We supply stock-taking equipment to public and university libraries. Checking shelves by hand takes staff weeks, and misplaced books stay lost until someone finds them. We need a self-driving inventory robot that runs along the shelves, reads the UHF tags (ISO 18000-6C) in the book spines, and logs where each book stands. It works among readers during opening hours and returns to a floor dock by itself to charge.

The shelving is fixed and differs from library to library, so a tier may stand at any height within the range below. Floors are carpet or lino, with ramps up to 1:12. The robot must pass doors and ride in passenger lifts. Readers and staff use a touchscreen on it while standing, and some will push against it. Children will reach for whatever moves. Our own technicians service it on site with hand tools.

This is a premium product. Reliability and appearance come before the last saving, but the small yearly number has to carry all tooling.

| Need | Target or limit |
|---|---|
| Yearly volume | 40 |
| Tier centres to be read | any height from 200 to 2200 mm |
| Height when parked | at most 1850 mm |
| Length, width overall | at most 850, 620 mm |
| Turning on the spot | in a 950 mm aisle |
| Mass | at most 100 kg |
| Travel speed | 0.5 m/s |
| Stopping from that speed, also down the ramp | within 250 mm |
| Running time | 9 h at an average of 100 W |
| Recharge | within 8 h |
| Push on the screen with every wheel staying down | 40 N |
| Gaps at moving parts within reach | 25 mm for fingers, ISO 13854 |
| Noise at 1 m | at most 45 dB(A) |
| Touchscreen | at least 14 inch |

## Design

**Reaching 2200 from a body of 1850**

The antenna has to travel about 2 m, but the parked robot may stand only 1850 high. A fixed tower with an antenna at each tier is too tall. One single-stage lift would need a stroke of 2000 plus the length of its carriage, which does not fit either, and a telescopic lift adds a second moving stage with its cables. I take two independent lifts side by side. The lower one carries its antenna centre from 180 to 990, the upper one from 1170 to 2250. Two antennas also read two tiers in one pass.

The upper carriage carries a mast that rises through the roof. It is a 70 x 30 x 2 aluminium tube, 993.5 long. The head hangs about 160 from the mast's axis, so 3 kg gives 4.7 N m. Over the free 817 mm that bends the mast 4700 x 817² / (2 x 69 000 x 60 800) = 0.4 mm, which does not matter to an antenna.

The price is a band between 990 and 1170 that no antenna centre reaches. A lower lift with 180 more stroke would close it while the upper head is raised, but its column grows by as much. The brief asks for every height, so the lower lift must get this stroke, 990 in all.

**Lift drives**

A belt would be lighter, but if it breaks, 5 kg falls beside a reader. I use a 16 x 10 ball screw, a 15 mm rail with two carriages, and a 100 W servo. At 100 mm/s the screw turns at 600 rpm. The servo's 0.32 N m gives 2π x 0.32 / 0.010 = 200 N, about 180 after losses, against some 55 N of moving weight. A 10 mm lead can run back, so the servo has a power-off brake. It needs 0.09 N m and holds 0.32. Angular contact bearings fix the screw at the motor; the top bearing floats, so heat cannot load the screw. The rail is far stronger than the load asks. I choose it for its guidance.

Both lifts share one column section in extruded aluminium, which gives the rail and the screw housings their two seats at the right step.

**Turning in the aisle**

With the drive wheels at one end, the far corners would sweep a radius of over 600. With both wheels at mid-length, the farthest corner is a head's, at √(290² + 303²) = 419, so the robot turns in a circle of 840.

Four castors then carry the body and keep the scanners level, and the drive wheels must be sprung. Where a 1:12 ramp begins, a wheel midway between castors 476 apart moves 238 x tan 2.38° = 9.9 mm. The swing arms give 10.3 up and 10.6 down before they meet rubber. Each spring has a rate of 7.4 N/mm and is pressed in by 25. At half the wheel's lever that gives 93 N, and with the weight of arm and motor the wheel presses with about 130 N.

I estimate 75 kg. Until the robot is weighed I size the drives for 86 kg and check stability at 75. Holding 86 kg on the ramp takes 70 N, or 3.0 N m a wheel, against 4 N m rated, 12 N m peak and a 4 N m brake. Gearless hub motors do this at 56 rpm without gear noise.

Grip is the tighter limit. In one direction braking lifts the arm: a 1 m/s² stop asks 43 N a wheel and takes 43 x 85/120 = 30 N off its load, so it needs a friction of 0.43. Down the ramp, 0.7 m/s² already needs 0.78. So the controller keeps the arms' pivots uphill on ramps and brakes there at 0.7 m/s²: braking then presses the wheels down, and 65 / (130 + 46) = 0.37 is enough.

**A push on the screen**

The screen's middle is 1478 high on a base 490 wide. I stand the shelf-side castors out at 208, under arches in the skirt, and put the 11 kg battery on the aisle side. With the castors trailed inward, the centre of mass lies 156 inside their line, which gives 75 x 9.81 x 0.156 = 115 N m. The sprung wheels take 46 of this away, so the aisle-side castors lift at 68.5 / 1.478 = 46 N. With castors at 170 instead, they would lift at about 34 N.

**Fingers**

Mast and arms leave through one upright slot, 120 wide, that runs on through the roof. Its edges stand 25 from the mast and 30 from the arms. Brushes close it, and sheet guards line it. Pressure-sensitive edges lie under both heads, under the upper arm and along both ends of the base. A pressed edge bars that direction only, and the upper lift's edges also bar the lower lift's way up.

**Structure and covers at forty a year**

A 4 mm steel chassis plate keeps weight low down. On it stand six posts, an aluminium deck and a tower of 30 mm slotted profile, sawn and tapped, so brackets can be set along the slots. Sheet brackets, the battery tray and the flat skirt sides are laser-cut and bent.

Injection moulds for shells this size would never pay at this volume. The large shells are vacuum formed from 4 and 5 mm ABS over one-sided tools, then routed. Skirt corners, shoulders, cap, radomes and cover brackets have undercuts, sensor seats and screw bosses, so they are sintered in PA12 without tools. The radomes get a paint free of metal.

**Power, boards and cables**

The battery is lithium iron phosphate, 25.6 V and 50 Ah, or 1280 Wh. Nine hours at 100 W take 900. The dock gives 10 A through two copper pads 18 above the floor. They are dead until the control board has measured the dock's voltage on them.

The stop button works a safety relay: the drives brake at once, and after 0.5 s the contactor drops and all four brakes close. Computers, reader, relays and converters are bought and sit on one upright panel. The control board has a different plug for each pin-out, which guards the 5 V sensors against 24 V. Each lift has a drag chain of 40 mm bend radius for two camera leads, a coax and the safety edge's lead.

**Building and service**

Castors and wheels go on the chassis, then deck and tower. Each lift is built up on its column and lowered in. The upper one goes first and gets its mast at once, because the mast stands behind the lower lift's plate. Panel, skirt, battery, covers and heads follow. For a battery change, four screws free the lower shell and two more free the tray, which slides out to the aisle. Two doors in the back carry the fans.

**Check against the brief**

- Tier centres 200 to 2200: met at both ends. Missed between 990 and 1170, where the antenna stands up to 90 off centre; reading there is to be tested.
- Reading the tags, placing each book and finding the dock: to be tested.
- Parked height: met, 1620 with the lifts down.
- Length and width: met, 757 over the safety edges and 548 over the heads.
- Turning: met, 840.
- Doors and passenger lifts: the size keeps within the brief's limits. Crossing sills and lift gaps on 75 mm castors is to be tested, and how the robot opens doors and calls a lift has to be asked of the buyer.
- Mass: 75 kg estimated, to be weighed.
- Speed: met on the level, 0.5 m/s. On the ramp the climb takes 3.0 of the 4 N m rated and leaves about 24 N for rolling resistance; to be tested on carpet.
- Stopping: 125 mm on the level at 1 m/s². Down the ramp 0.5² / (2 x 0.7) = 179, plus about 25 for reaction. To be tested, since it rests on tyre grip. This stop lasts 0.5 / 0.7 = 0.71 s, but after the stop button the drives lose their power at 0.5 s, and the 4 N m brakes slow the robot less. The safety relay's delay must outlast the stop.
- Running time: met on capacity, 900 of 1280 Wh.
- Recharge: 50 Ah / 10 A = 5 h plus the taper at the end; to be tested.
- Push on the screen: not shown. The sum gives 46 N at the screen's middle, but 68.5 / 1.57 = 44 N at its upper edge, on an estimated mass. The margin is small, and 78 N overturns the robot. At the fully raised head 51 N is enough. A wider base or ballast would raise all these figures. The robot needs both; how much of each, within 620 mm, 100 kg and the 950 mm aisle, has to be worked out for a grown person leaning on the screen or the raised head. These two, the longer arms, the cut in the surround's rim, the longer lower lift with its stop, the edges on its plate, the castor hoods and the safety relay's longer delay are not in the model below yet, and all of them hold up its release.
- Finger gaps: met at the edges of the slot and the roof. Missed behind the heads: their back plates pass the skirt at 25, but the screws in them end 3 proud and leave 22. The arms and the studs inside them must be 3 longer. How the lower studs are held in the carriage plate, and how the roof's bristles make way for the upper arm, has to be worked out with them, since both are in doubt at the present length too. Missed between the heads: the controller keeps 50, but with both lifts on their bumpers only 16 remain under the safety edge, and with the longer lower lift the heads could collide. A stop on the lower arm, under the upper arm's own edge, must hold the heads 10 + 25 = 35 apart. How far that edge gives under the stop, and how the stop is held on the arm's 2 mm wall, has to be worked out. Missed inside the roof, where the screen surround comes to about 15 from the mast and its plugs, below the brush. Its rim must be cut back there by 10. Missed inside the slot, behind the brush, where the lower lift's plate passes a guard at 6.5. That plate needs its own pressure-sensitive edges above and below. How they are held on a plate 6 thick, clear of the leads that lie on it, has to be worked out. Missed at the shelf-side castors, whose tyres swivel out under the skirt's arches with 5 to spare. Closed hoods must cover these tyres and leave 25 under the lower head. Its safety edge comes down to 103, so a hood may stand 78 high over tyres of 75. That leaves 3 for sheet and play, so the hoods and the head's lowest place have to be worked out together with the wider base. Not shown toward the shelf, whose boards the heads pass: how the controller keeps at least 25 there has to be worked out.
- Noise: to be tested.
- Touchscreen: met, 15.6 inch.
- Cost: not costed.

design.py (build123d, millimetres) builds the pieces and their assembly, and ends with product, the parts list, where each made piece names the folder of its shop programs. Its other words: bodies: what moves as one, the first standing still; joins: how the copies of a body hold; joints: a tree, each at 0 in the pose drawn; stops: copies that meet at the end of a range; couples: gears, screws, belts and cables; rolls: how it runs on the floor; springs: their two ends; cables: drawn only; order: each copy with the way it comes from, and how far; show: about six seconds of the product at work; along: threaded on before the wire is fixed; slings: cloth or cord fast to two bodies; bends: pressed aside as the other moves; yearly: how many are made in a year; spec: the ratings, loads, sizes and flows of such a product; drives: what moves each axis; tools: tool points with their payload; unit: two parts of one bought reducer or screw. Part 1 of 5:

FILE: design.py
"""Library inventory robot: a two-wheel base, a covered tower with a touchscreen, and two lifts that hold RFID antennas to the shelf.

It drives along x. The screen faces the aisle (-y) and the antennas face the shelf (+y).
"""
import functools
import math

from build123d import *


# ---- Skin
WALL = 3  # covers
DRAFT = 5  # the ends lean in from the seam at y = 0
CORNER = 55
BOW = 100  # blend across the seam
SEAM = 1.5
BOND = 0.1  # glue line between covers
BASE_HALF, BASE_SIDE = 377, 245
SKIRT_BOTTOM, SKIRT_TOP, WINDOW_TOP = 44, 188, 211
WINDOW_INSET, WINDOW_BED, WINDOW_TAPE = 4, 0.5, 9  # it stands on the skirt and is taped to a curb behind it, since acrylic and nylon grow unalike
CURB, CURB_T, CURB_SCREW, CURB_XS = (15, 10), 1.5, 8, (-270, -100, 100, 270)  # stock angle
SIDE_HALF, SIDE_T, SKIRT_FLANGE, CORNER_FLANGE, SKIRT_LEDGE, SIDE_LEDGE = 297, 2, 20, 24, 12, 23
APRON_HALF, APRON_BOTTOM, APRON_INSET, APRON_RIBS = 190, 23, 8, (55, 125, 185)  # under each end it carries a safety edge, which stands 2 proud of the skirt
ARCH_TOP, ARCH_R = 80, 25  # the shelf-side castors swivel under these
DROP_AT, DROP_SPOT, DROP_D, DROP_L = (356, 170, 150), (440, 235, 0), 12, 20  # each corner watches the floor 230 ahead of its castor and outside the track; stopping takes 150
SCOOP_Z, SCOOP_R, SCOOP_DEPTH = 88, 17, 13
TOWER_HALF, TOWER_FRONT, TOWER_BACK = 299, -150, 240
FLARE_BOTTOM, FLARE_TOP, FLARE_OUT, FLARE_FRONT = 212, 980, 72, -240
KNEE_Z, KNEE_BLEND, LOWER_LEAN, KNEE_LEAN = 600, 25, 0.095, 0.21  # the front bends back under the waist
BAND_BOTTOM, BAND_TOP, BAND_LAP = 760, 924, 12
BAND_Z = (BAND_BOTTOM + BAND_TOP) / 2
RING_R, DISC_D, DISC_FLANGE, DISC_RISE, DISC_CROWN = 105, 172, 192, 3, 3
DISC_POCKET = 6  # in its back
BUTTON_X, BUTTON_HOLE = 165, 22.3
STOP_T, STOP_SPAN, STOP_FOOT, STOP_HALF, STOP_DROP, STOP_NECK, STOP_SCREWS, STOP_HOLE = 3, 104, 22, 25, 20, 28, 136, 23  # a bracket takes a blow on the stop button to the frame
GAUGE = (58, 42)
GRILLE_X, GRILLE_HOLE, GRILLE_PITCH, GRILLE_ROWS = 188, 6, 9, 8
NECK_Z, NECK_R, HEAD_LEAN, CROWN_R, NAPE_R, HEAD_TOP = 1244, 420, 33, 130, 62, 1546
UPPER_TOP, REAR_TOP = 1415, 1400  # the front one is hidden under the shoulders, the rear one meets them at a seam
SHOULDER_Z, SHOULDER_SWELL = 1250, 3  # the lobes lean out by this angle
SHOULDER_EDGE = [(165, 1262), (186, 1293), (216, 1312), (266, 1324), (325, 1360)]
CAP_HALF, CAP_FRONT, CAP_TOP, CAP_R, CAP_SEAT = 188, 22, 1620, 8, 1536
CAP_SCREWS = [(s * 176, y) for s in (-1, 1) for y in (135, 175)]
FINGER = 25  # the least gap, within a hand's reach, between a lift and an edge that it passes, ISO 13854
SLOT_HALF, BRUSH_FOOT, BRUSH_T = 35 + FINGER, 12, 3  # the way of mast and arms through the back and the roof, closed by brushes
SLOT_CLEAR = SLOT_HALF + BRUSH_FOOT + 1  # deck and back windows end here
GUARD_T, GUARD_ZS, GUARD_FLANGE, GUARD_SCREW, GUARD_PLAY, GUARD_LIP = 1, (190, 1390), 87, 79, 6.5, 8  # two sheets line the arms' way from end to end
DOOR, DOOR_OPENING, DOOR_AT, DOOR_T, DOOR_R = (110, 440), (90, 400), (137, 560), 1.5, 8
DOOR_SCREWS = [(x, y) for x in (-40, 40) for y in (-210, 210)]
FAN, FAN_DEPTH, FAN_PITCH, FAN_Y = 80, 25, 71.5, 145
SWITCH_ZS, SWITCH_BACK = (815, 865), 55  # main switch and reset, and over them the buttons that release the brakes, in the ends of the band, away from the heads
SEAM_ZS, SEAM_H, SEAM_PAD, SEAM_SCREW = (300, 700, 1000, 1230), 24, (10, 60), 20  # brackets from the frame, to which front and rear shells are screwed at their seam
EDGE_ZS, EDGE_H, EDGE_SCREW = (300, 820, 1235), 16, 99  # brackets that hold the rear shells and the guards beside the arms' way
FOOT, FOOT_SCREWS, BRACKET_PLAY, INSERT_DEPTH = (5, 56), 40, 0.02, 10
SEAM_RIB, SEAM_RIB_Y, RIB_ZS, HOOP, HOOP_Z = 18, 33, (245, 1390), 25, 490  # ribs, cemented into the formed shells

# ---- Screen surround, in its own plane: y up the slope, z out of the head
FACE_LEAN = 30
FACE = Plane((0, -10, 1363), (1, 0, 0), (0, -math.cos(math.radians(FACE_LEAN)), math.sin(math.radians(FACE_LEAN))))
FACE_OUTLINE = [(160, -214, 35), (170, -98, 90), (235, -16, 50), (237, 203, 32)]  # x, y, corner radius
FACE_CREASE, FACE_DRAFT, FACE_EDGE, FACE_PLAY = (-50, 75), 3, 10, 0.5
BEZEL_TILT = 10  # so the screen leans back 20 degrees
CHIN = [(-160, 79, 200), (-260, 28, 0)]
SCREEN, DISPLAY, SCREEN_OPENING, SCREEN_UP = (384, 220, 24), (344, 194), (372, 196), 130
BEZEL = Pos(0, *FACE_CREASE) * Rot(BEZEL_TILT, 0, 0) * Pos(0, SCREEN_UP, -WALL)  # middle of the screen's glass
VESA, BOSS_D, BOSS_HOLE, BOSS_X, BRACKET_T = 100, 16, 10, 208, 1.5  # VESA 100
STAY_T, STAY_FLANGE, STAY_NUTS, STAY_ZS = 3, (27, 84), (412, 40), (1140, 1240)  # two stays carry screen and shoulders on the front uprights
SHOULDER_SCREWS, SHOULDER_TAB_Z = [(58, 1428), (155, 1505)], 1387

# ---- Base
CHASSIS_Z, CHASSIS_T = 47, 4
FLOOR = CHASSIS_Z + CHASSIS_T
WHEEL_R, WHEEL_W, WHEEL_Y, AXLE_D, AXLE_FLAT = 85, 45, 203, 16, 6.5
ARM_Y, ARM_W, ARM_H, ARM_REACH, ARM_NOSE, ARM_TAIL = 161, 27.8, 30, 120, 24, 15
CLAMP_PITCH, CLAMP, CLAMP_GAP = 32, (46, 25, 10), 0.5
PIVOT_D, PIVOT_L, BUSH_D, PIVOT_BLOCK, PIVOT_SCREWS, PIVOT_THREAD = 12, 30, 14, (40, 25, 48), 26, 14
# Soft springs with a long preload: each wheel presses with 130 N, enough to grip, and the castors carry seven tenths of the weight
SPRING_X, SPRING_D, SPRING_WIRE, SPRING_FITTED, SPRING_FREE, SPRING_COILS = 60, 28, 3, 50, 75, 7
SPRING_RECESS, ROD_HOLE = 2, 13
SEAT_D, SEAT_T, SEAT_SPIGOT, SEAT_BORE, BUFFER_D, BUFFER_T = 30, 4, 38, 8.5, 18, 6
# The screen is pressed toward the shelf, so those castors stand out at the skirt and the battery stands on the aisle side
CASTOR_X, CASTOR_YS, CASTOR_H, CASTOR_D, CASTOR_TRAIL, CASTOR_HOLES, CASTOR_WELL = 238, (-170, 208), 100, 75, 30, (61.5, 51.5), 69
HAT_T, HAT_SPAN, HAT_FOOT, HAT_W, HAT_IN, HAT_OUT, HAT_SCREWS = 3, 144, 20, 64, 26, 34, (174, 44)
LIDAR_X, LIDAR_Z, LIDAR_HOLES, STAND_T, STAND_SPAN, STAND_W, STAND_SCREWS = 305, 157, 40, 2, 122, 56, (145, 36)
BATTERY, BATTERY_Y, BATTERY_PLUG, PAD_T, PAD_FITTED = (330, 130, 185), -130, (-43, 150), 5, 3.5  # on the deck; with its tray it slides out to the aisle, once the lower shell is off
TRAY_T, TRAY_HALF, TRAY_ENDS, TRAY_LIPS, TRAY_LOCK, STRAP_W, STRAP_SCREWS = 2, 200, (-64, 61), (54, 22), (193, -55), 50, (362, 30)
GUIDE_FLOOR, GUIDE_WALL, GUIDE_PLAY, GUIDE_LAP, GUIDE_SCREWS = 10, 6, 0.5, 13, [(214, -50), (214, 50)]
HANDLE, HANDLE_D, HANDLE_Z = (96, 28), 8, 29
CONTACT_X, CONTACT_BLOCK, CONTACT_PAD, CONTACT_Y, CONTACT_STUDS, CONTACT_SCREWS = -248, (50, 120, 25), (46, 30, 4), 22, 24, 100  # the pads lie lower than the apron
TERMINAL_D, TERMINAL_HOLE, TERMINAL_HEAD, TERMINAL_PROUD = 8, 8.2, (11, 2), 0.3  # brass posts, bonded into the block and longer than it is thick, so that the studs clamp metal only
LUG_T, LUG_REACH, LUG_H, LOCK_WASHER_T = 0.8, 9, 12, 0.9
RELIEFS = [(-75, 90, 90, 44), (70, 150, 60, 30)]  # openings that lighten the chassis: x, y, length, width
DECK_Z, DECK_T, DECK_HALF, DECK_FRONT = 236, 4, 232, -233.5  # its edges back the shells
POSTS = [(s * x, y) for s in (-1, 1) for x, y in ((125, -205), (205, 45), (125, 205))]

# ---- Tower frame: 30 x 30 profile with 8 mm slots
PROFILE, SLOT, SLOT_LIP, SLOT_WIDE, SLOT_DEPTH = 30, 8.2, 2.2, 16.5, 9
FRAME_X, FRAME_FRONT, FRAME_TOP = 205, -30, 1260
FRAME_BACK = TOWER_BACK - WALL - PROFILE / 2
FRAME_BOTTOM = DECK_Z + DECK_T
LEVELS, LIFT_BEAM_Y = (640, 1190), 15
PANEL_T, PANEL_ZS, PANEL_SCREW_ZS, REAR_SCREW_ZS = 2, (435, 1150), (490, 720, 920, 1130), (300, 580, 900, 1235)
PANEL_Y = FRAME_FRONT - PROFILE / 2 - PANEL_T

# ---- Lifts, about the rail's centre line and the face that carries the screw
STROKES = (1080, 810)  # upper, lower
LOWEST = (1170, 180)  # antenna centres
RAISED = 425  # both stand this far above their lowest
LIFT_AT = ((0, 54), (120, 104))
COLUMN_BACK, RAIL_FACE, COLUMN_HALF, COLUMN_WALL, COLUMN_PAD, COLUMN_LAND = -24, 22, 17, 2, 7, 10
COLUMN_PORTS, COLUMN_TIES = [(-63, -18), (11, -18), (11, 16)], (-44, -4)
SCREW_X, SCREW_Y, LEAD = -44, 23, 10
MOTOR_Z, MOTOR, MOTOR_L, MOTOR_PILOT, MOTOR_CIRCLE, MOTOR_THREAD = 232, 40, 137, 30, 46, 10  # the 40 mm flange of 100 W servos
HOUSING_W, HOUSING_FRONT, HOUSING_PITCH = 50, 21, 39
DRIVE_H, DRIVE_SCREW_ZS, DRIVE_WEB, DRIVE_THROAT, KEY_HOLE = 75.8, (22, 54), 4, 24, 10
FIXED_SEAT = 15.8  # the pair of bearings stands 0.2 proud, so that the retainer clamps it
COUPLING_D, COUPLING_L, COUPLING_Z, KEY_ZS = 25, 34, 12, (17, 41)
FIXED_BEARING, FLOATING_BEARING = (12, 28, 8), (10, 26, 8)
RETAINER_T, BUMPER_D, BUMPER_BORE, BUMPER_T, OVERRUN = 3, 28, 18, 12, 2  # the lower bumper can give 7 before the low screw heads round it meet
END_H, END_FLOOR, END_THROAT, END_DROP = 16, 3, 20, 5
NUT_D, NUT_FLANGE, NUT_CIRCLE, NUT_H, NUT_BLOCK_W, NUT_SCREWS, NUT_SCREW_ZS = 28, 10, 38, 47, 48, 36, (26, 39)
NUT_BORE, NUT_THREAD = NUT_D + 0.5, 12  # the nut finds its own centre
RAIL_Z, RAIL_PITCH, RUNNER_H, RUNNER_HOLES, RUNNER_ZS = 255, 60, 28, 26, (-45, 55)
JOURNAL_Z = round(MOTOR_Z + DRIVE_H - FIXED_SEAT) + 2 * FIXED_BEARING[2]
NUT_Z = JOURNAL_Z + RETAINER_T + BUMPER_T + OVERRUN + NUT_FLANGE
THREADS = [NUT_Z + stroke + NUT_H + OVERRUN + BUMPER_T + END_DROP - JOURNAL_Z for stroke in STROKES]
RAILS = [stroke + 180 for stroke in STROKES]
PLATE_Y, PLATE_T, PLATE_BOTTOM, PLATE_TOP = RAIL_FACE + RUNNER_H, 6, -75, 85
HOME_ZS = (NUT_Z + 10, NUT_Z + 26)
CHAIN_XS, CHAIN_W, CHAIN_H, CHAIN_R, CHAIN_END, CHAIN_Z, CHAIN_SCREWS = (-93, 40), 26, 20, 40, 30, 60, 12
CHAIN_LOW = 350  # centre of the loop with the lift down
SPACER, SPACER_THREAD = (132, LIFT_AT[1][1] - LIFT_AT[0][1], 15), 10

# ---- Mast, arms and antenna heads
MAST, MAST_WALL = (70, 30), 2  # depth and wall
MAST_SCREWS = [(x, z) for x in (-25, 25) for z in (-62, 75)]
STEM, STEM_WALL, STEM_TIES, STEM_UP = (60, 40), 2, (50, 30), 57  # stock tube, clamped end to end by a tie in each corner
HEAD_Y, HEAD_HALF, HEAD_DEPTH, HEAD_WALL, HEAD_R, BACK_HALF, BACK_T = BASE_SIDE + FINGER, 290, 33, 2, 8, 152, 3
HEAD_H, HEAD_UP = 150, 10  # with both lifts on their bumpers, 26 stay between the heads
WING_SCREWS, RADOME_SCREWS, HEAD_SEAT = [(138, y) for y in (-54, -20, 20, 54)], (194, 90), 9
ANTENNA, ANTENNA_POSTS, ANTENNA_LIFT, ANTENNA_SOCKET = (120, 120, 1.6), 108, 15, 55
CAMERA, CAMERA_SCREWS = (25, 90, 25), 45  # in the tips of the wings, looking along the way
SAFETY_EDGE, EDGE_LEAD = (560, 10, 20), (10, 11)  # under each head
ARM_EDGE_L, ARM_EDGE_START, ARM_EDGE_LEADS, ARM_EDGE_HOLE = 90, 2, 30, 6  # under the upper arm, where it comes down through the cap's roof
MAST_L = LOWEST[0] + HEAD_UP + HEAD_H / 2 - NUT_Z - PLATE_BOTTOM - 1.5
STEM_ROOTS = (LIFT_AT[0][1] + PLATE_Y + PLATE_T + MAST[1], LIFT_AT[1][1] + PLATE_Y + PLATE_T)

# ---- Electrics: the middle on the chassis (x, y) or on the panel (x, z), then width, height, depth; each socket has 35 for its plug before the lead bends
DRIVERS = {"Wheel driver": (0, -15, 140, 80, 32), "Upper lift driver": (-150, -10, 100, 70, 30), "Lower lift driver": (150, -10, 100, 70, 30)}
MODULES = {"Lower computer": (95, 743, 115, 100, 40), "Network switch": (-85, 908, 120, 60, 25), "USB hub": (85, 908, 120, 60, 25),
           "Upper computer": (-95, 1078, 150, 110, 50), "RFID reader": (95, 1078, 140, 110, 30)}
UNITS = {**DRIVERS, **MODULES}
DIN_Z, DIN_L, DIN_H, DIN_SCREWS = 550, 420, 90, 350
DIN_UNITS = {"Circuit breaker": (-186, 36, 70), "Contactor": (-142, 45, 75), "Safety relay": (-94, 45, 80), "Edge relay": (-46, 45, 80), "Terminal block": (11, 60, 45),
             "Converter 24 V": (63, 32, 80), "Converter 19 V": (105, 40, 80), "Converter 12 V": (147, 32, 80)}  # x, width, depth
BOARD, BOARD_AT, BOARD_HOLES, BOARD_LIFT, BOARD_R, BOARD_HOLE = (160, 90, 1.6), (-90, 743), (150, 80), 10, 3, 3.2

PITCH = {3: 0.5, 4: 0.7, 5: 0.8, 6: 1, 8: 1.25, 10: 1.5}
CORE = {3: 2.5, 4: 3.3, 5: 4.2, 6: 5, 8: 6.8, 10: 8.5}
CLEAR = {3: 3.4, 4: 4.5, 5: 5.5, 6: 6.6, 8: 9}
SUNK = {4: 9, 5: 11.2}  # ISO 10642 heads
CLINCH_HOLE, INSERT_HOLE, RIVET_NUT_D, STANDOFF_HOLE = 5.4, 5, 6, 4.2
COVER_HOLE = 5  # M4, with room for what bending, forming and printing scatter
LOW, HIGH = (Align.CENTER, Align.CENTER, Align.MIN), (Align.CENTER, Align.CENTER, Align.MAX)
UP, DOWN, AISLE, SHELF, LEFT, RIGHT = (0, 0, 1), (0, 0, -1), (0, -1, 0), (0, 1, 0), (-1, 0, 0), (1, 0, 0)
SIDES = (-1, 1)  # aisle side and shelf side, or left and right


def tan(degrees):
    return math.tan(math.radians(degrees))


def grid(dx, dy):
    """The corners of a centred rectangle."""
    return [(sx * dx / 2, sy * dy / 2) for sx in (-1, 1) for sy in (-1, 1)]


def square(circle):
    """Four holes on a bolt circle, at 45 degrees."""
    return grid(circle / math.sqrt(2), circle / math.sqrt(2))


def seat(point, way):
    """A place whose z points that way."""
    return Plane(origin=point, z_dir=way).location


def upright(x, y, z, way):
    """A place that faces the aisle or the shelf, with its y pointing up."""
    return Plane((x, y, z), RIGHT if way == AISLE else LEFT, way).location


def bore(points, way, d, depth):
    """Holes that enter a face which looks that way."""
    with Locations(*[seat(p, way) for p in points]):
        Cylinder(d / 2, depth, align=HIGH, mode=Mode.SUBTRACT)


def tapped(points, way, d, depth):
    """Blind threads, drilled three pitches deeper."""
    bore(points, way, d, depth)
    bore(points, way, CORE[d], depth + 3 * PITCH[d])


def sunk(points, way, d, depth):
    with Locations(*[seat(p, way) for p in points]):
        CounterSinkHole(CLEAR[d] / 2, SUNK[d] / 2, depth, 90)


def mirrored(piece):
    with BuildPart() as other:
        add(mirror(piece, Plane.YZ, mode=Mode.PRIVATE))
    return other.part


def rounded(corners):
    """A sketch from corners (x, y, radius)."""
    with BuildSketch() as shape:
        Polygon(*[c[:2] for c in corners], align=None)
        for x, y, r in corners:
            if r:
                fillet(shape.vertices().sort_by_distance((x, y, 0))[0], r)
    face = shape.face()
    return Sketch([face if face.normal_at().Z > 0 else -face])


def strip(line, t):
    """The section of bent sheet, from its centre line (x, y, inner radius)."""
    points = [Vector(*p[:2]) for p in line]
    ways = [(b - a).normalized() for a, b in zip(points, points[1:])]
    sides = {1: [], -1: []}
    for k, point in enumerate(points):
        a, b = ways[max(k - 1, 0)], ways[min(k, len(ways) - 1)]
        mitre = Vector(-a.Y - b.Y, a.X + b.X) / (1 + a.dot(b)) * t / 2
        for side, corners in sides.items():
            corner = point + mitre * side
            corners.append((corner.X, corner.Y, line[k][2] and line[k][2] + t * (side * a.cross(b).Z < 0)))
    return rounded(sides[1] + sides[-1][::-1])


def hat(span, height, foot, t):
    """Centre line of a top-hat section: clear span and height inside, feet on y = 0."""
    half = [(span / 2 + t + foot, t / 2, 0), (span / 2 + t / 2, t / 2, t), (span / 2 + t / 2, height + t / 2, t)]
    return [(-x, y, r) for x, y, r in half] + half[::-1]


# ======================================================================== Skin
def plan_corners(half, front, back, inset=0):
    right = [(half + front * tan(DRAFT), front, CORNER - inset), (half, 0, BOW - inset), (half - back * tan(DRAFT), back, CORNER - inset)]
    return right + [(-x, y, r) for x, y, r in right[::-1]]


def base_corners(inset):
    return plan_corners(BASE_HALF - inset, inset - BASE_SIDE, BASE_SIDE - inset, inset)


def flare_half(z):
    return TOWER_HALF + FLARE_OUT * (max(FLARE_TOP - z, 0) / (FLARE_TOP - FLARE_BOTTOM)) ** 2


def flare_front(z):
    return FLARE_FRONT + LOWER_LEAN * (z - FLARE_BOTTOM) + KNEE_LEAN * KNEE_BLEND * math.log1p(math.exp((z - KNEE_Z) / KNEE_BLEND))


def slope(curve, z):
    return curve(z + 0.5) - curve(z - 0.5)


def flare_plan(z, inset, rear=False):
    """The lower body's plan at that height, that far inside the skin."""
    front = -BASE_SIDE if rear else flare_front(z) + inset * math.hypot(1, slope(flare_front, z))
    return rounded(plan_corners(flare_half(z) - inset * math.hypot(1, slope(flare_half, z)), front, TOWER_BACK - inset, inset))


def heights(z0, z1, count):
    """Stations of a loft, with one more beyond each end."""
    return [z0 + (z1 - z0) * k / (count - 1) for k in range(-1, count + 1)]


def layer(z0, z1):
    with BuildPart() as slab:
        with Locations((0, 0, z0)):
            Box(1000, 1000, z1 - z0, align=LOW)
    return slab.part


@functools.cache
def head_body(inset, bottom=BAND_BOTTOM, swell=0):
    """The upper body: upright to the neck, then leaning back to a round crown."""
    crown = TOWER_FRONT + (HEAD_TOP - NECK_Z) * tan(HEAD_LEAN)
    side = rounded([(TOWER_FRONT, BAND_BOTTOM, 0), (TOWER_BACK, BAND_BOTTOM, 0), (TOWER_BACK, HEAD_TOP, NAPE_R), (crown, HEAD_TOP, CROWN_R), (TOWER_FRONT, NECK_Z, NECK_R)])
    ends = rounded([(x, y, r if y == 0 else 0) for x, y, r in plan_corners(TOWER_HALF - inset, -300, 300, inset)])
    with BuildPart() as body:
        with BuildSketch(Plane.YZ):
            add(side)
            if inset:
                offset(amount=-inset, kind=Kind.INTERSECTION)
        extrude(amount=BASE_HALF, both=True)
        extrude(Plane.XY.offset(bottom) * ends, amount=CAP_TOP - bottom, taper=-swell, mode=Mode.INTERSECT)
        rim = [e for e in body.edges() if abs(e.position_at(0).X + e.position_at(1).X) > TOWER_HALF and e.center().Z > bottom + 5
               and not (abs(e.center().Y) < BOW / 8 and e.length > BOW)]
        fillet(rim, CORNER - inset)
    return body.part


def face_outline(grow, z=FACE_CREASE[1]):
    """The surround seen along its pull, at that height above its rim."""
    with BuildSketch() as outline:
        add(rounded(FACE_OUTLINE + [(-x, y, r) for x, y, r in FACE_OUTLINE[::-1]]))
        offset(amount=grow + (FACE_CREASE[1] - z) * tan(FACE_DRAFT), kind=Kind.INTERSECTION)
    return outline.sketch


@functools.cache
def face_prism(grow, below=0):
    with BuildPart() as prism:
        extrude(Plane.XY.offset(-below) * face_outline(grow, -below), amount=below + 140, taper=FACE_DRAFT)
    return prism.part


@functools.cache
def face_body(inset, below=0):
    """A flat bezel above the crease, and a chin that swells forward under it."""
    top = 260
    side = rounded([(top, -100, 0), (top, FACE_CREASE[1] + (top - FACE_CREASE[0]) * tan(BEZEL_TILT), 0), (*FACE_CREASE, 60), *CHIN, (CHIN[-1][0], -100, 0)])
    with BuildPart() as body:
        with BuildSketch(Plane.YZ):
            add(side)
            if inset:
                offset(amount=-inset, kind=Kind.INTERSECTION)
        extrude(amount=BASE_HALF, both=True)
        add(face_prism(-inset, below), mode=Mode.INTERSECT)
        front = [e for f in body.faces() if f.normal_at().Z > 0.5 for e in f.edges()]
        fillet([e for e in front if sum(e.is_same(other) for other in front) == 1], FACE_EDGE - inset)
    return body.part


def end_wall(y, z, gap):
    """The x of the end wall's inside, less a gap."""
    return flare_half(z) - abs(y) * tan(DRAFT) - (WALL + gap) * math.hypot(1, slope(flare_half, z))


def seam_seats(half):
    """Where the front (-1) or the rear (1) shells lie on the seam brackets, from below and from the left."""
    return [seat((side * end_wall(SEAM_SCREW, z, BRACKET_PLAY), half * SEAM_SCREW, z), (side, half * tan(DRAFT), -slope(flare_half, z))) for z in SEAM_ZS for side in SIDES]


THROUGH_SHELL = Pos(0, 0, WALL + BRACKET_PLAY)
SHELL_SCREWS, SEAM_SCREWS = ([place * THROUGH_SHELL for place in seam_seats(half)] for half in SIDES)
BACK_SCREWS = [(EDGE_SCREW, z) for z in EDGE_ZS] + [(FRAME_X, SHOULDER_TAB_Z)]


def make_lower_shell():
    with BuildPart() as shell:
        for z in heights(FLARE_BOTTOM, BAND_BOTTOM, 15):
            with BuildSketch(Plane.XY.offset(z)):
                add(flare_plan(z, 0))
                add(flare_plan(z, WALL), mode=Mode.SUBTRACT)
                with Locations((0, -SEAM / 2)):
                    Rectangle(1000, 500, align=(Align.CENTER, Align.MIN), mode=Mode.SUBTRACT)
        loft()
        add(layer(FLARE_BOTTOM, BAND_BOTTOM), mode=Mode.INTERSECT)
        with Locations(*SHELL_SCREWS[:4]):
            Cylinder(COVER_HOLE / 2, 4 * WALL, mode=Mode.SUBTRACT)
        bore([(0, -BASE_SIDE, BAND_Z)], AISLE, 2 * RING_R, BASE_SIDE)
    return shell.part


def make_upper_shell():
    with BuildPart() as shell:
        add(head_body(0))
        add(head_body(WALL), mode=Mode.SUBTRACT)
        with Locations((0, -SEAM / 2, BAND_TOP)):
            Box(1000, 500, UPPER_TOP - BAND_TOP, align=(Align.CENTER, Align.MAX, Align.MIN), mode=Mode.INTERSECT)
        extrude(FACE * face_outline(FACE_PLAY, 0), amount=150, mode=Mode.SUBTRACT)  # opening for the surround
        with Locations(*SHELL_SCREWS[4:]):
            Cylinder(COVER_HOLE / 2, 4 * WALL, mode=Mode.SUBTRACT)
        bore([(0, -BASE_SIDE, BAND_Z)], AISLE, 2 * RING_R, BASE_SIDE)
    return shell.part


@functools.cache
def make_rear_shell_right():
    with BuildPart() as shell:
        for z in heights(FLARE_BOTTOM, REAR_TOP, 20):
            with BuildSketch(Plane.XY.offset(z)):
                add(flare_plan(z, 0, True))
                add(flare_plan(z, WALL, True), mode=Mode.SUBTRACT)
                with Locations((SLOT_HALF, SEAM / 2)):
                    Rectangle(500, 500, align=Align.MIN, mode=Mode.INTERSECT)
        loft()
        add(layer(FLARE_BOTTOM, REAR_TOP), mode=Mode.INTERSECT)
        with BuildSketch(Plane.XZ.offset(-TOWER_BACK)):
            with Locations(DOOR_AT):
                RectangleRounded(*DOOR_OPENING, DOOR_R)
            with Locations(*BACK_SCREWS):
                Circle(COVER_HOLE / 2)
            with Locations(*[(DOOR_AT[0] + x, DOOR_AT[1] + z) for x, z in DOOR_SCREWS]):
                Circle(RIVET_NUT_D / 2)
            with Locations(*[(FRAME_X, z) for z in REAR_SCREW_ZS]):
                Circle(CLEAR[6] / 2)  # room for the shell to grow
        extrude(amount=10, both=True, mode=Mode.SUBTRACT)
        with Locations(*SEAM_SCREWS[1::2]):
            Cylinder(COVER_HOLE / 2, 4 * WALL, mode=Mode.SUBTRACT)
    return shell.part


def make_rear_shell_left():
    return mirrored(make_rear_shell_right())


def make_shell_hoop():
    """Runs round the inside of the lower shell."""
    with BuildPart() as hoop:
        with BuildSketch():
            add(flare_plan(HOOP_Z + WALL, WALL + BRACKET_PLAY))
            add(flare_plan(HOOP_Z + WALL, WALL + HOOP), mode=Mode.SUBTRACT)
            with Locations((0, -SEAM_SCREW / 2)):
                Rectangle(1000, 500, align=(Align.CENTER, Align.MIN), mode=Mode.SUBTRACT)
        extrude(amount=WALL)
    return hoop.part


def make_seam_rib():
    """Stands on the end wall of a rear shell, behind the brackets."""
    edge = [(end_wall(SEAM_RIB_Y + WALL, z, BRACKET_PLAY), z) for z in heights(*RIB_ZS, 24)[1:-1]]
    inner = [(x - SEAM_RIB, z) for x, z in edge]
    with BuildPart() as rib:
        with BuildSketch():
            with BuildLine():
                Spline(*edge)
                Spline(*inner)
                for k in (0, -1):
                    Line(edge[k], inner[k])
            make_face()
        extrude(amount=WALL, dir=UP)
    return rib.part


GUARD_FACE = TOWER_BACK - WALL - BRUSH_T  # the guards' flanges lie behind the brushes
GUARD_BACK = STEM_ROOTS[1] - PLATE_T - GUARD_PLAY  # the face of the left guard, between the mast and the lower carriage plate
GUARD_BACK_TOP = LOWEST[0] + STEM_UP - STEM[1] / 2 - SAFETY_EDGE[1] - OVERRUN - FINGER  # it ends under the upper arm's lowest place


def guard_line(side):
    """Flange and cheek. The left guard runs on across the mast to a stiffening lip; the right one ends short of the lower carriage plate and its leads."""
    x, face, back, end = side * (SLOT_HALF + GUARD_T / 2), GUARD_FACE - GUARD_T / 2, GUARD_BACK - GUARD_T / 2, MAST[0] / 2 + GUARD_LIP
    rest = [(x, STEM_ROOTS[1] + GUARD_LIP, 0)] if side > 0 else [(x, back, GUARD_T), (end, back, GUARD_T), (end, back - GUARD_LIP, 0)]
    return [(side * GUARD_FLANGE, face, 0), (x, face, GUARD_T), *rest]


def guard(side):
    with BuildPart() as sheet:
        extrude(Plane.XY.offset(GUARD_ZS[0]) * strip(guard_line(side), GUARD_T), amount=GUARD_ZS[1] - GUARD_ZS[0])
        with Locations((0, GUARD_FACE - 4 * GUARD_T, RIB_ZS[0])):  # the flange begins over the deck
            Box(4 * GUARD_FLANGE, 10, RIB_ZS[0], align=(Align.CENTER, Align.MIN, Align.MAX), mode=Mode.SUBTRACT)
        with Locations((0, GUARD_BACK + 3 * GUARD_T, GUARD_BACK_TOP)):
            Box(4 * GUARD_FLANGE, 30, GUARD_ZS[1], align=(Align.CENTER, Align.MAX, Align.MIN), mode=Mode.SUBTRACT)
        bore([(side * GUARD_SCREW, GUARD_FACE, z) for z in EDGE_ZS], SHELF, COVER_HOLE, GUARD_T)
    return sheet.part


def make_lift_guard_left():
    return guard(-1)


def make_lift_guard_right():
    return guard(1)


BAND_FRONT = TOWER_FRONT + WALL + BOND
BAND_MID = WALL + BOND + WALL / 2
BAND_CORNER = (TOWER_HALF - BAND_MID + (TOWER_FRONT + BAND_MID) * tan(DRAFT), TOWER_FRONT + BAND_MID, CORNER - BAND_MID - WALL / 2)
BAND_END = TOWER_HALF - BAND_MID - 0.5
BAND_LINE = [(-BAND_END, -SEAM / 2, 0), (-BAND_CORNER[0], *BAND_CORNER[1:]), BAND_CORNER, (BAND_END, -SEAM / 2, 0)]
BAND_LEG = Vector(BAND_END - BAND_CORNER[0], -SEAM / 2 - BAND_CORNER[1]).normalized()
SWITCH_AT = Vector(BAND_END, -SEAM / 2) - BAND_LEG * SWITCH_BACK
SWITCHES = [seat((s * SWITCH_AT.X, SWITCH_AT.Y, z), (s * BAND_LEG.Y, -BAND_LEG.X, 0)) * Pos(0, 0, WALL / 2) for z in SWITCH_ZS for s in SIDES]


def grille_holes():
    """Staggered holes that fill an upper corner of the band, running on round the bend."""
    r = CORNER - BAND_MID
    flat = BAND_CORNER[0] - r * tan(45 - DRAFT / 2)
    for row in range(GRILLE_ROWS):
        z = BAND_TOP - GRILLE_PITCH * (0.8 + 0.87 * row)
        for k in range(round(row * row / 14), 13 - row % 2):
            s = GRILLE_X + GRILLE_PITCH * (k + row % 2 / 2)
            turn = max(s - flat, 0) / r
            yield (min(s, flat) + (r + WALL) * math.sin(turn), BAND_CORNER[1] + r - (r + WALL) * math.cos(turn), z), (math.sin(turn), -math.cos(turn), 0)


def make_waist_band():
    with BuildPart() as band:
        extrude(Plane.XY.offset(BAND_BOTTOM - 50) * strip(BAND_LINE, WALL), amount=BAND_TOP - BAND_BOTTOM + 100)
        with BuildSketch(Plane.XZ):
            with Locations((0, BAND_Z)):
                Rectangle(1000, BAND_TOP - BAND_BOTTOM + 2 * BAND_LAP)
                Circle(RING_R + BAND_LAP)
                Circle(DISC_D / 2 + 2, mode=Mode.SUBTRACT)
        extrude(amount=BASE_SIDE, mode=Mode.INTERSECT)
        with BuildSketch(Plane.XZ):
            with Locations((BUTTON_X, BAND_Z)):
                Circle(BUTTON_HOLE / 2)  # 22 mm control station
            with Locations((-BUTTON_X, BAND_Z)):
                RectangleRounded(GAUGE[0] + 0.6, GAUGE[1] + 0.6, 2)
        extrude(amount=BASE_SIDE, mode=Mode.SUBTRACT)
        with Locations(*[seat((s * x, y, z), (s * u, v, 0)) for (x, y, z), (u, v, _) in grille_holes() for s in (-1, 1)]):
            Cylinder(GRILLE_HOLE / 2, 2 * WALL, align=HIGH, mode=Mode.SUBTRACT)
        with Locations(*SWITCHES):
            Cylinder(BUTTON_HOLE / 2, 4 * WALL, mode=Mode.SUBTRACT)
    return band.part


STOP_REACH = PANEL_Y - BAND_FRONT - WALL
STOP_LINE = hat(STOP_SPAN, STOP_REACH - STOP_T, STOP_FOOT, STOP_T)
STOP_HOLES = [(FRAME_X, BAND_Z - STOP_DROP + s * STOP_SCREWS / 2) for s in SIDES]


def make_stop_bracket():
    """A top hat on the right front upright; the button's nut clamps its top to the waist band. It passes under the speaker, and its legs narrow to let the button's lead by."""
    inner, outer, wide = FRAME_X - PROFILE / 2, FRAME_X + PROFILE / 2, BUTTON_X - STOP_HALF
    side = [(inner, 0, 0), (outer, 0, 0), (outer, STOP_REACH, 0), (wide, STOP_REACH, 0), (wide, STOP_REACH - 3 * STOP_T, 0), (inner, STOP_NECK, 20)]
    with BuildPart() as bracket:
        extrude(Plane.YZ * strip(STOP_LINE, STOP_T), amount=outer, both=True)
        extrude(Plane.XZ * rounded(side), amount=STOP_SPAN, both=True, mode=Mode.INTERSECT)
        bore([(BUTTON_X, STOP_DROP, STOP_REACH)], UP, STOP_HOLE, STOP_T)
        bore([(FRAME_X, s * STOP_SCREWS / 2, STOP_T) for s in SIDES], UP, CLEAR[5], STOP_T)
    return bracket.part


DISC_EDGE = WALL + DISC_RISE


def make_round_panel():
    with BuildPart() as disc:
        with BuildSketch(Plane.XZ):
            with BuildLine():
                Polyline((0, DISC_EDGE + DISC_CROWN), (0, DISC_POCKET - WALL), (DISC_D / 2 - DISC_POCKET, DISC_POCKET - WALL), (DISC_D / 2 - DISC_POCKET, -WALL), (DISC_FLANGE / 2, -WALL),
                         (DISC_FLANGE / 2, 0), (DISC_D / 2, 0), (DISC_D / 2, DISC_EDGE - 1), (DISC_D / 2 - 1, DISC_EDGE))
                TangentArc((0, DISC_EDGE + DISC_CROWN), (DISC_D / 2 - 1, DISC_EDGE), tangent=(1, 0))
            make_face()
        revolve(axis=Axis.Z)
    return disc.part


def screen_opening():
    """The opening in the bezel, seen along the pull."""
    with BuildSketch() as opening:
        with Locations((0, (BEZEL * Pos(0, 0, WALL / 2)).position.Y)):
            RectangleRounded(SCREEN_OPENING[0], SCREEN_OPENING[1] * math.cos(math.radians(BEZEL_TILT)), 5)
    return opening.sketch


def make_screen_surround():
    with BuildPart() as surround:
        add(face_body(0))
        add(face_body(WALL, 10), mode=Mode.SUBTRACT)
        extrude(screen_opening(), amount=150, mode=Mode.SUBTRACT)
    return surround.part


STAY_X = FRAME_X - PROFILE / 2


@functools.cache
def make_shoulder_right():
    edge, inside = REAR_TOP + SEAM, TOWER_BACK - WALL - BRACKET_PLAY
    with BuildPart() as lugs:  # screwed to the stay
        with Locations(*[(STAY_X, y, z) for y, z in SHOULDER_SCREWS]):
            Box(INSERT_DEPTH + 2, 14, 14, align=(Align.MIN, Align.CENTER, Align.CENTER))
        for (y, z), high in zip(SHOULDER_SCREWS, (36, HEAD_TOP - SHOULDER_SCREWS[1][1] + 12)):
            with Locations((STAY_X, y, z - 7)):
                Box(TOWER_HALF, WALL, high, align=(Align.MIN, Align.CENTER, Align.MIN))
        add(head_body(-WALL / 2, SHOULDER_Z, SHOULDER_SWELL), mode=Mode.INTERSECT)
    with BuildPart() as shoulder:
        add(head_body(-WALL - BOND, SHOULDER_Z, SHOULDER_SWELL))
        add(head_body(-BOND, SHOULDER_Z, SHOULDER_SWELL), mode=Mode.SUBTRACT)
        with BuildSketch(Plane.XZ):
            with BuildLine():
                Spline(*SHOULDER_EDGE)
                Polyline(SHOULDER_EDGE[-1], (SHOULDER_EDGE[-1][0], CAP_TOP), (CAP_HALF + 1, CAP_TOP), (CAP_HALF + 1, edge), (SHOULDER_EDGE[0][0], edge), SHOULDER_EDGE[0])
            make_face()
        extrude(amount=300, both=True, mode=Mode.INTERSECT)
        extrude(Plane.YZ * rounded([(-95, SHOULDER_Z, 0), (300, SHOULDER_Z, 0), (300, edge, 0), (-8, edge, 30), (-45, 1335, 0)]), amount=BASE_HALF, mode=Mode.SUBTRACT)
        add(lugs.part)
        add(FACE * face_prism(BOND, 1), mode=Mode.SUBTRACT)
        with Locations((CAP_HALF + 1, 155, CAP_SEAT)):  # ledge for the cap
            Box(8, 56, HEAD_TOP + 2 - CAP_SEAT, align=(Align.MIN, Align.CENTER, Align.MIN))
            with Locations((8, 0, 0)):
                Box(30, 56, 9, align=(Align.MAX, Align.CENTER, Align.MAX))
        bore([(x, y, CAP_SEAT) for x, y in CAP_SCREWS if x > 0], UP, INSERT_HOLE, 9)
        bore([(STAY_X, y, z) for y, z in SHOULDER_SCREWS], LEFT, INSERT_HOLE, INSERT_DEPTH)
        tab = [(inside, SHOULDER_TAB_Z - 8), (inside, edge), (TOWER_BACK + 1, edge), (TOWER_BACK + 1, edge + 25), (inside - INSERT_DEPTH, edge + 5), (inside - INSERT_DEPTH, SHOULDER_TAB_Z - 8)]
        extrude(Plane.YZ.offset(FRAME_X) * rounded([(y, z, 0) for y, z in tab]), amount=10, both=True)  # tab inside the rear shell
        bore([(FRAME_X, inside, SHOULDER_TAB_Z)], SHELF, INSERT_HOLE, INSERT_DEPTH)
    return shoulder.part


def make_shoulder_left():
    return mirrored(make_shoulder_right())


ROOF_FRONT = STEM_ROOTS[0] - MAST[1] - FINGER - 2  # of the mast's way; the 2 are for its hole plugs


def make_top_cap():
    back, edge = TOWER_BACK + WALL, REAR_TOP + SEAM
    with BuildPart() as cap:
        with Locations((0, CAP_FRONT, edge)):
            Box(2 * CAP_HALF, back - CAP_FRONT, CAP_TOP - edge, align=(Align.CENTER, Align.MIN, Align.MIN))
        fillet(cap.edges().filter_by_position(Axis.Z, edge + 1, CAP_TOP), CAP_R)
        offset(amount=-WALL, openings=cap.faces().sort_by(Axis.Z)[0])
        skirt = [(0, edge - 1, 0), (back - 12, edge - 1, 0), (back - 12, 1480, 0), (back - 45, CAP_SEAT + 1, 0), (116, CAP_SEAT + 1, 0), (0, 1598, 0)]
        extrude(Plane.YZ * rounded(skirt), amount=CAP_HALF + 1, both=True, mode=Mode.SUBTRACT)
        with Locations(*[(x, y, CAP_SEAT) for x, y in CAP_SCREWS]):  # screw wells
            Cylinder(7, CAP_TOP - 2 - CAP_SEAT, align=LOW)
        bore([(x, y, CAP_TOP) for x, y in CAP_SCREWS], UP, 10, CAP_TOP - CAP_SEAT - WALL)
        bore([(x, y, CAP_TOP) for x, y in CAP_SCREWS], UP, CLEAR[4], CAP_TOP - CAP_SEAT)
        with BuildSketch(Plane.XY.offset(edge - 1)):  # the mast's way
            with Locations((0, ROOF_FRONT)):
                RectangleRounded(2 * SLOT_HALF, 200, 4, align=(Align.CENTER, Align.MIN))
        extrude(amount=CAP_TOP, mode=Mode.SUBTRACT)
    return cap.part


CORNER_CENTRE = (BASE_HALF - BASE_SIDE * tan(DRAFT) - CORNER * tan(45 - DRAFT / 2), CORNER - BASE_SIDE)
DIAGONAL = Plane((*CORNER_CENTRE, SCOOP_Z), (1, 1, 0), (1, -1, 0)).location  # z out through the corner
SKIRT_SCREWS = [(round(BASE_HALF - 18 - y * tan(DRAFT)), -y) for y in (25, 90)] + [(round(CORNER_CENTRE[0] + 30), CORNER_CENTRE[1] - 30)]
SIDE_SCREWS, ARCH_SCREWS = ([(s * x, 13 - BASE_SIDE) for s in SIDES for x in xs] for xs in ((160, 289), (105, 155)))
CURB_FACE = WINDOW_INSET + WALL + WINDOW_BED
CURB_HOLES = [(x, CURB_FACE + CURB_SCREW - BASE_SIDE) for x in CURB_XS]
BACK_MID, BACK_L = (SIDE_HALF + SLOT_CLEAR) / 2, SIDE_HALF - SLOT_CLEAR  # a window on each side of the arms' way
SONAR_D, SONAR_L = 16, 18
END_SONAR = seat((BASE_HALF - 1, 0, SCOOP_Z), RIGHT)  # on the seam of the two corners, looking along the track
APRON_LEAD = APRON_BOTTOM + SAFETY_EDGE[2] / 2


def bow_line(inset, t):
    """Centre line of a strip along one end, whose outside stands that far inside the skirt's."""
    x = BASE_HALF - (inset + t / 2) / math.cos(math.radians(DRAFT))
    return [(x - APRON_HALF * tan(DRAFT), -APRON_HALF, 0), (x, 0, BOW - inset - t), (x - APRON_HALF * tan(DRAFT), APRON_HALF, 0)]


def drop_place(sx, sy):
    """z runs from the sensor's face to its spot on the floor."""
    at, spot = (Vector(sx * x, sy * y, z) for x, y, z in (DROP_AT, DROP_SPOT))
    return seat(at, spot - at)


@functools.cache
def make_skirt_corner_right():
    scoop = DIAGONAL * Pos(0, 0, CORNER - SCOOP_DEPTH + SCOOP_R) * Rot(0, 90, 0)
    with BuildPart() as corner:
        extrude(Plane.XY.offset(SKIRT_BOTTOM) * rounded(base_corners(0)), amount=SKIRT_TOP - SKIRT_BOTTOM)
        with BuildPart(mode=Mode.SUBTRACT):
            extrude(Plane.XY.offset(CHASSIS_Z) * rounded(base_corners(WALL)), amount=SKIRT_TOP - WALL - CHASSIS_Z)
            with Locations(scoop):
                Cylinder(SCOOP_R + WALL, 140, mode=Mode.SUBTRACT)
            with Locations(DIAGONAL * Pos(0, 0, CORNER - SCOOP_DEPTH - 12)):
                Cylinder(SONAR_D / 2 + WALL, 20, align=LOW, mode=Mode.SUBTRACT)
            with Locations(drop_place(1, -1) * Pos(0, 0, 4 - DROP_L)):
                Cylinder(DROP_D / 2 + WALL, 3 * DROP_L, align=LOW, mode=Mode.SUBTRACT)
            with Locations(END_SONAR):
                Cylinder(SONAR_D / 2 + WALL, SONAR_L + 2, align=HIGH, mode=Mode.SUBTRACT)
        extrude(rounded(base_corners(CORNER_FLANGE)), amount=CHASSIS_Z, mode=Mode.SUBTRACT)
        extrude(Plane.XY.offset(APRON_BOTTOM) * strip(bow_line(APRON_INSET, WALL), WALL), amount=SKIRT_BOTTOM - APRON_BOTTOM)  # apron
        for y in APRON_RIBS:
            root, tip = [BASE_HALF - y * tan(DRAFT) - inset for inset in (APRON_INSET + WALL / 2, CORNER_FLANGE - 1)]
            extrude(Plane.XZ.offset(y) * rounded([(root, APRON_BOTTOM + 1, 0), (root, SKIRT_BOTTOM, 0), (tip, SKIRT_BOTTOM, 0)]), amount=WALL / 2, both=True)
        bore([(BASE_HALF, 0, APRON_LEAD)], RIGHT, 6, CORNER_FLANGE)  # for the edge's lead
        extrude(Plane.XY.offset(SKIRT_TOP) * rounded(base_corners(SKIRT_LEDGE)), amount=-WALL, mode=Mode.SUBTRACT)
        with BuildSketch(Plane.XY.offset(SKIRT_TOP)):  # curb behind the window
            add(rounded(base_corners(CURB_FACE)))
            add(rounded(base_corners(CURB_FACE + WALL)), mode=Mode.SUBTRACT)
        extrude(amount=CURB[1])
        bore([(CASTOR_X, -CASTOR_YS[1], CHASSIS_Z)], UP, 2 * CASTOR_WELL, WALL)
        with Locations((SIDE_HALF + 1, -0.3, 0)):
            Box(100, 300, 300, align=(Align.MIN, Align.MAX, Align.MIN), mode=Mode.INTERSECT)
        with Locations(scoop):
            Cylinder(SCOOP_R, 140, mode=Mode.SUBTRACT)
        with Locations(DIAGONAL):
            Cylinder(SONAR_D / 2 + 0.1, CORNER, align=LOW, mode=Mode.SUBTRACT)
        with Locations(END_SONAR):  # half of a seat, with a shoulder
            Cylinder(SONAR_D / 2 + 0.1, 2 * SONAR_L, mode=Mode.SUBTRACT)
            Cylinder(SONAR_D / 2 - 2, 3 * SONAR_L, mode=Mode.SUBTRACT)
        with Locations(drop_place(1, -1)):  # the sensor stops on a shoulder
            Cylinder(DROP_D / 2 + 0.1, DROP_L, align=HIGH, mode=Mode.SUBTRACT)
            Cylinder(DROP_D / 2 - 1, 2 * DROP_L, align=LOW, mode=Mode.SUBTRACT)
        bore([(x, y, CHASSIS_Z) for x, y in SKIRT_SCREWS], UP, COVER_HOLE, WALL)
    return corner.part


def make_skirt_corner_left():
    return mirrored(make_skirt_corner_right())


SIDE_LINE = [(SKIRT_FLANGE - BASE_SIDE, CHASSIS_Z - SIDE_T / 2, 0), (SIDE_T / 2 - BASE_SIDE, CHASSIS_Z - SIDE_T / 2, SIDE_T),
             (SIDE_T / 2 - BASE_SIDE, SKIRT_TOP - SIDE_T / 2, SIDE_T), (SIDE_LEDGE - BASE_SIDE, SKIRT_TOP - SIDE_T / 2, 0)]
BACK_LINE = [*SIDE_LINE[:-1], (-GUARD_BACK - 2, SKIRT_TOP - SIDE_T / 2, 0)]  # a tongue of the ledge is the floor of the arms' way, over the wheel


def skirt_side(line, screws):
    with BuildPart() as side:
        extrude(Plane.YZ * strip(line, SIDE_T), amount=SIDE_HALF, both=True)
        with BuildSketch(Plane.XY.offset(CHASSIS_Z)):
            with Locations((0, SKIRT_LEDGE - BASE_SIDE)):
                RectangleRounded(2 * WHEEL_R + 10, 40, 4, align=(Align.CENTER, Align.MIN))  # room for the wheel
            with Locations(*screws):
                Circle(COVER_HOLE / 2)
        extrude(amount=-SIDE_T, mode=Mode.SUBTRACT)
        bore([(x, y, SKIRT_TOP) for x, y in CURB_HOLES], UP, CLINCH_HOLE, SIDE_T)
    return side.part

def make_skirt_side():
    with BuildPart() as side:
        add(skirt_side(SIDE_LINE, SIDE_SCREWS))
        bore([(s * CASTOR_X, CASTOR_YS[0], CHASSIS_Z) for s in SIDES], UP, 2 * CASTOR_WELL, SIDE_T)
    return side.part


def make_skirt_back():
    with BuildPart() as back:
        add(skirt_side(BACK_LINE, ARCH_SCREWS))
        with BuildSketch(Plane.XY.offset(SKIRT_TOP)):
            with Locations(*[(s * (SLOT_HALF + SIDE_HALF), SIDE_LEDGE - BASE_SIDE) for s in SIDES]):
                RectangleRounded(2 * SIDE_HALF, BASE_SIDE, 4, align=(Align.CENTER, Align.MIN))
        extrude(amount=-SIDE_T, mode=Mode.SUBTRACT)
        with BuildSketch(Plane.XZ):
            with Locations(*[(s * CASTOR_X, 0) for s in SIDES]):
                RectangleRounded(2 * CASTOR_WELL, 2 * ARCH_TOP, ARCH_R)
            with Locations(*[(s * SIDE_HALF, 0) for s in SIDES]):  # the arches run out at the ends
                Rectangle(2 * ARCH_R, 2 * ARCH_TOP)
        extrude(amount=BASE_SIDE, mode=Mode.SUBTRACT)
    return back.part


def curb(length, xs):
    with BuildPart() as angle:
        with BuildSketch(Plane.YZ):
            Rectangle(CURB[0], CURB_T, align=Align.MIN)
            Rectangle(CURB_T, CURB[1], align=Align.MIN)
        extrude(amount=length / 2, both=True)
        bore([(x, CURB_SCREW, CURB_T) for x in xs], UP, CLEAR[4], CURB_T)
    return angle.part


BACK_CURB_XS = [x - BACK_MID for x in CURB_XS if x > 0]


def make_window_curb():
    return curb(2 * SIDE_HALF, CURB_XS)


def make_back_curb():
    return curb(BACK_L, BACK_CURB_XS)


def window_line(inset, t):
    """Centre line of a strip round one end. It parts where the skirt does, so that each length comes off with its piece of skirt"""
    mid = inset + t / 2
    return [(SIDE_HALF + 1, mid - BASE_SIDE, 0), *[(x, y, r - t / 2) for x, y, r in base_corners(mid)[:3]], (SIDE_HALF + 1, BASE_SIDE - mid, 0)]


WINDOW_H = WINDOW_TOP - SKIRT_TOP
WINDOW_LINE = window_line(WINDOW_INSET, WALL)


def make_lidar_window():
    with BuildPart() as window:
        extrude(strip(WINDOW_LINE, WALL), amount=WINDOW_H)
    return window.part


def make_side_window():
    with BuildPart() as window:
        Box(2 * SIDE_HALF, WINDOW_H, WALL, align=(Align.CENTER, Align.MIN, Align.MIN))
    return window.part


def make_back_window():
    with BuildPart() as window:
        Box(BACK_L, WINDOW_H, WALL, align=(Align.CENTER, Align.MIN, Align.MIN))
    return window.part


def bracket_foot():
    """Lies on an upright's face, x = 0, with a screw above and below the bracket."""
    with BuildPart() as foot:
        with BuildSketch(Plane.YZ):
            RectangleRounded(PROFILE - 2 * BRACKET_PLAY, FOOT[1], 4)
            with GridLocations(1, FOOT_SCREWS, 1, 2):
                Circle(CLEAR[5] / 2, mode=Mode.SUBTRACT)
        extrude(amount=FOOT[0])
    return foot.part


@functools.cache
def seam_bracket(level):
    """An H section from the right front upright to the end wall; its pad leans with the wall and bridges the seam."""
    z, root, half = SEAM_ZS[level], FRAME_X + PROFILE / 2, SEAM_PAD[1] / 2
    lean, back = slope(flare_half, z), end_wall(half, z, 0) - root - SEAM_PAD[0]
    girder = [(FOOT[0] - WALL, 1 - PROFILE / 2, 0), (back + WALL, -half - FRAME_FRONT, 0), (back + WALL, half - FRAME_FRONT, 0), (FOOT[0] - WALL, PROFILE / 2 - 1, 0)]
    face = [(end_wall(y, z, BRACKET_PLAY) - root - lean * SEAM_H / 2, y - FRAME_FRONT, 0) for y in (-half, -BOW / 10, BOW / 10, half)]
    with BuildPart() as bracket:
        extrude(rounded(girder), amount=SEAM_H / 2, both=True)
        extrude(Plane.XY.offset(-SEAM_H / 2) * rounded([(face[0][0] - SEAM_PAD[0], *face[0][1:]), *face, (face[-1][0] - SEAM_PAD[0], *face[-1][1:])]),
                amount=SEAM_H * math.hypot(1, lean), dir=(lean, 0, 1))
        with BuildSketch(Plane.XY.offset(WALL / 2), Plane.XY.offset(-SEAM_H - WALL / 2)):
            add(rounded(girder))
            offset(amount=-WALL, kind=Kind.INTERSECTION)
        extrude(amount=SEAM_H, mode=Mode.SUBTRACT)
        add(bracket_foot())
        with Locations(*[Pos(-root, -FRAME_FRONT, -z) * seam_seats(s)[2 * level + 1] for s in SIDES]):
            Cylinder(INSERT_HOLE / 2, 2 * (INSERT_DEPTH - 1), mode=Mode.SUBTRACT)
    return bracket.part


def make_low_seam_bracket_right():
    return seam_bracket(0)


def make_low_seam_bracket_left():
    return mirrored(seam_bracket(0))


def make_waist_seam_bracket_right():
    return seam_bracket(1)


def make_waist_seam_bracket_left():
    return mirrored(seam_bracket(1))


def make_high_seam_bracket():
    return seam_bracket(2)


GUARD_STEP = PROFILE / 2 - BRUSH_T - GUARD_T  # on a slot bracket, the seat of the guard's flange


def make_slot_bracket():
    """A T section from the left rear upright along the back. It steps down under the guard's flange, and its web backs the guard's cheek."""
    face, reach, step, tip = PROFILE / 2 - BRACKET_PLAY, STAY_X - EDGE_SCREW, STAY_X - GUARD_FLANGE - 2, STAY_X - SLOT_HALF - GUARD_T - 0.2
    web = [(1, -face, 0), (tip, -face - GUARD_LIP, 3), (tip, GUARD_STEP, 3), (step, GUARD_STEP, 0), (step, face, 0), (1, face, 0)]
    seats = [(reach, face, 0), (STAY_X - GUARD_SCREW, GUARD_STEP, 0)]
    with BuildPart() as bracket:
        extrude(rounded(web), amount=WALL / 2, both=True)
        with Locations((1, face, 0)):
            Box(reach - 1, WALL, EDGE_H, align=(Align.MIN, Align.MAX, Align.CENTER))
        with Locations(*[seat(p, SHELF) for p in seats]):
            Cylinder(EDGE_H / 2 - 1, INSERT_DEPTH, align=HIGH)
        add(bracket_foot())
        bore(seats, SHELF, INSERT_HOLE, INSERT_DEPTH)
    return bracket.part


def make_screen_boss():
    with BuildPart() as boss:
        Cylinder(BOSS_D / 2, SCREEN[2], align=LOW)
        bore([(0, 0, SCREEN[2])], UP, INSERT_HOLE, BOSS_HOLE)
    return boss.part


def make_screen_bracket():
    with BuildPart() as bracket:
        with BuildSketch():
            RectangleRounded(2 * BOSS_X + 18, VESA + 22, 8)
            with GridLocations(260, 1, 2, 1):
                RectangleRounded(120, VESA - 24, 10, mode=Mode.SUBTRACT)
            RectangleRounded(70, 70, 10, mode=Mode.SUBTRACT)
            with Locations(*grid(VESA, VESA), *grid(2 * BOSS_X, VESA)):
                Circle(CLEAR[4] / 2, mode=Mode.SUBTRACT)
            with Locations(*grid(*STAY_NUTS)):
                Circle(CLINCH_HOLE / 2, mode=Mode.SUBTRACT)
        extrude(amount=BRACKET_T)
    return bracket.part
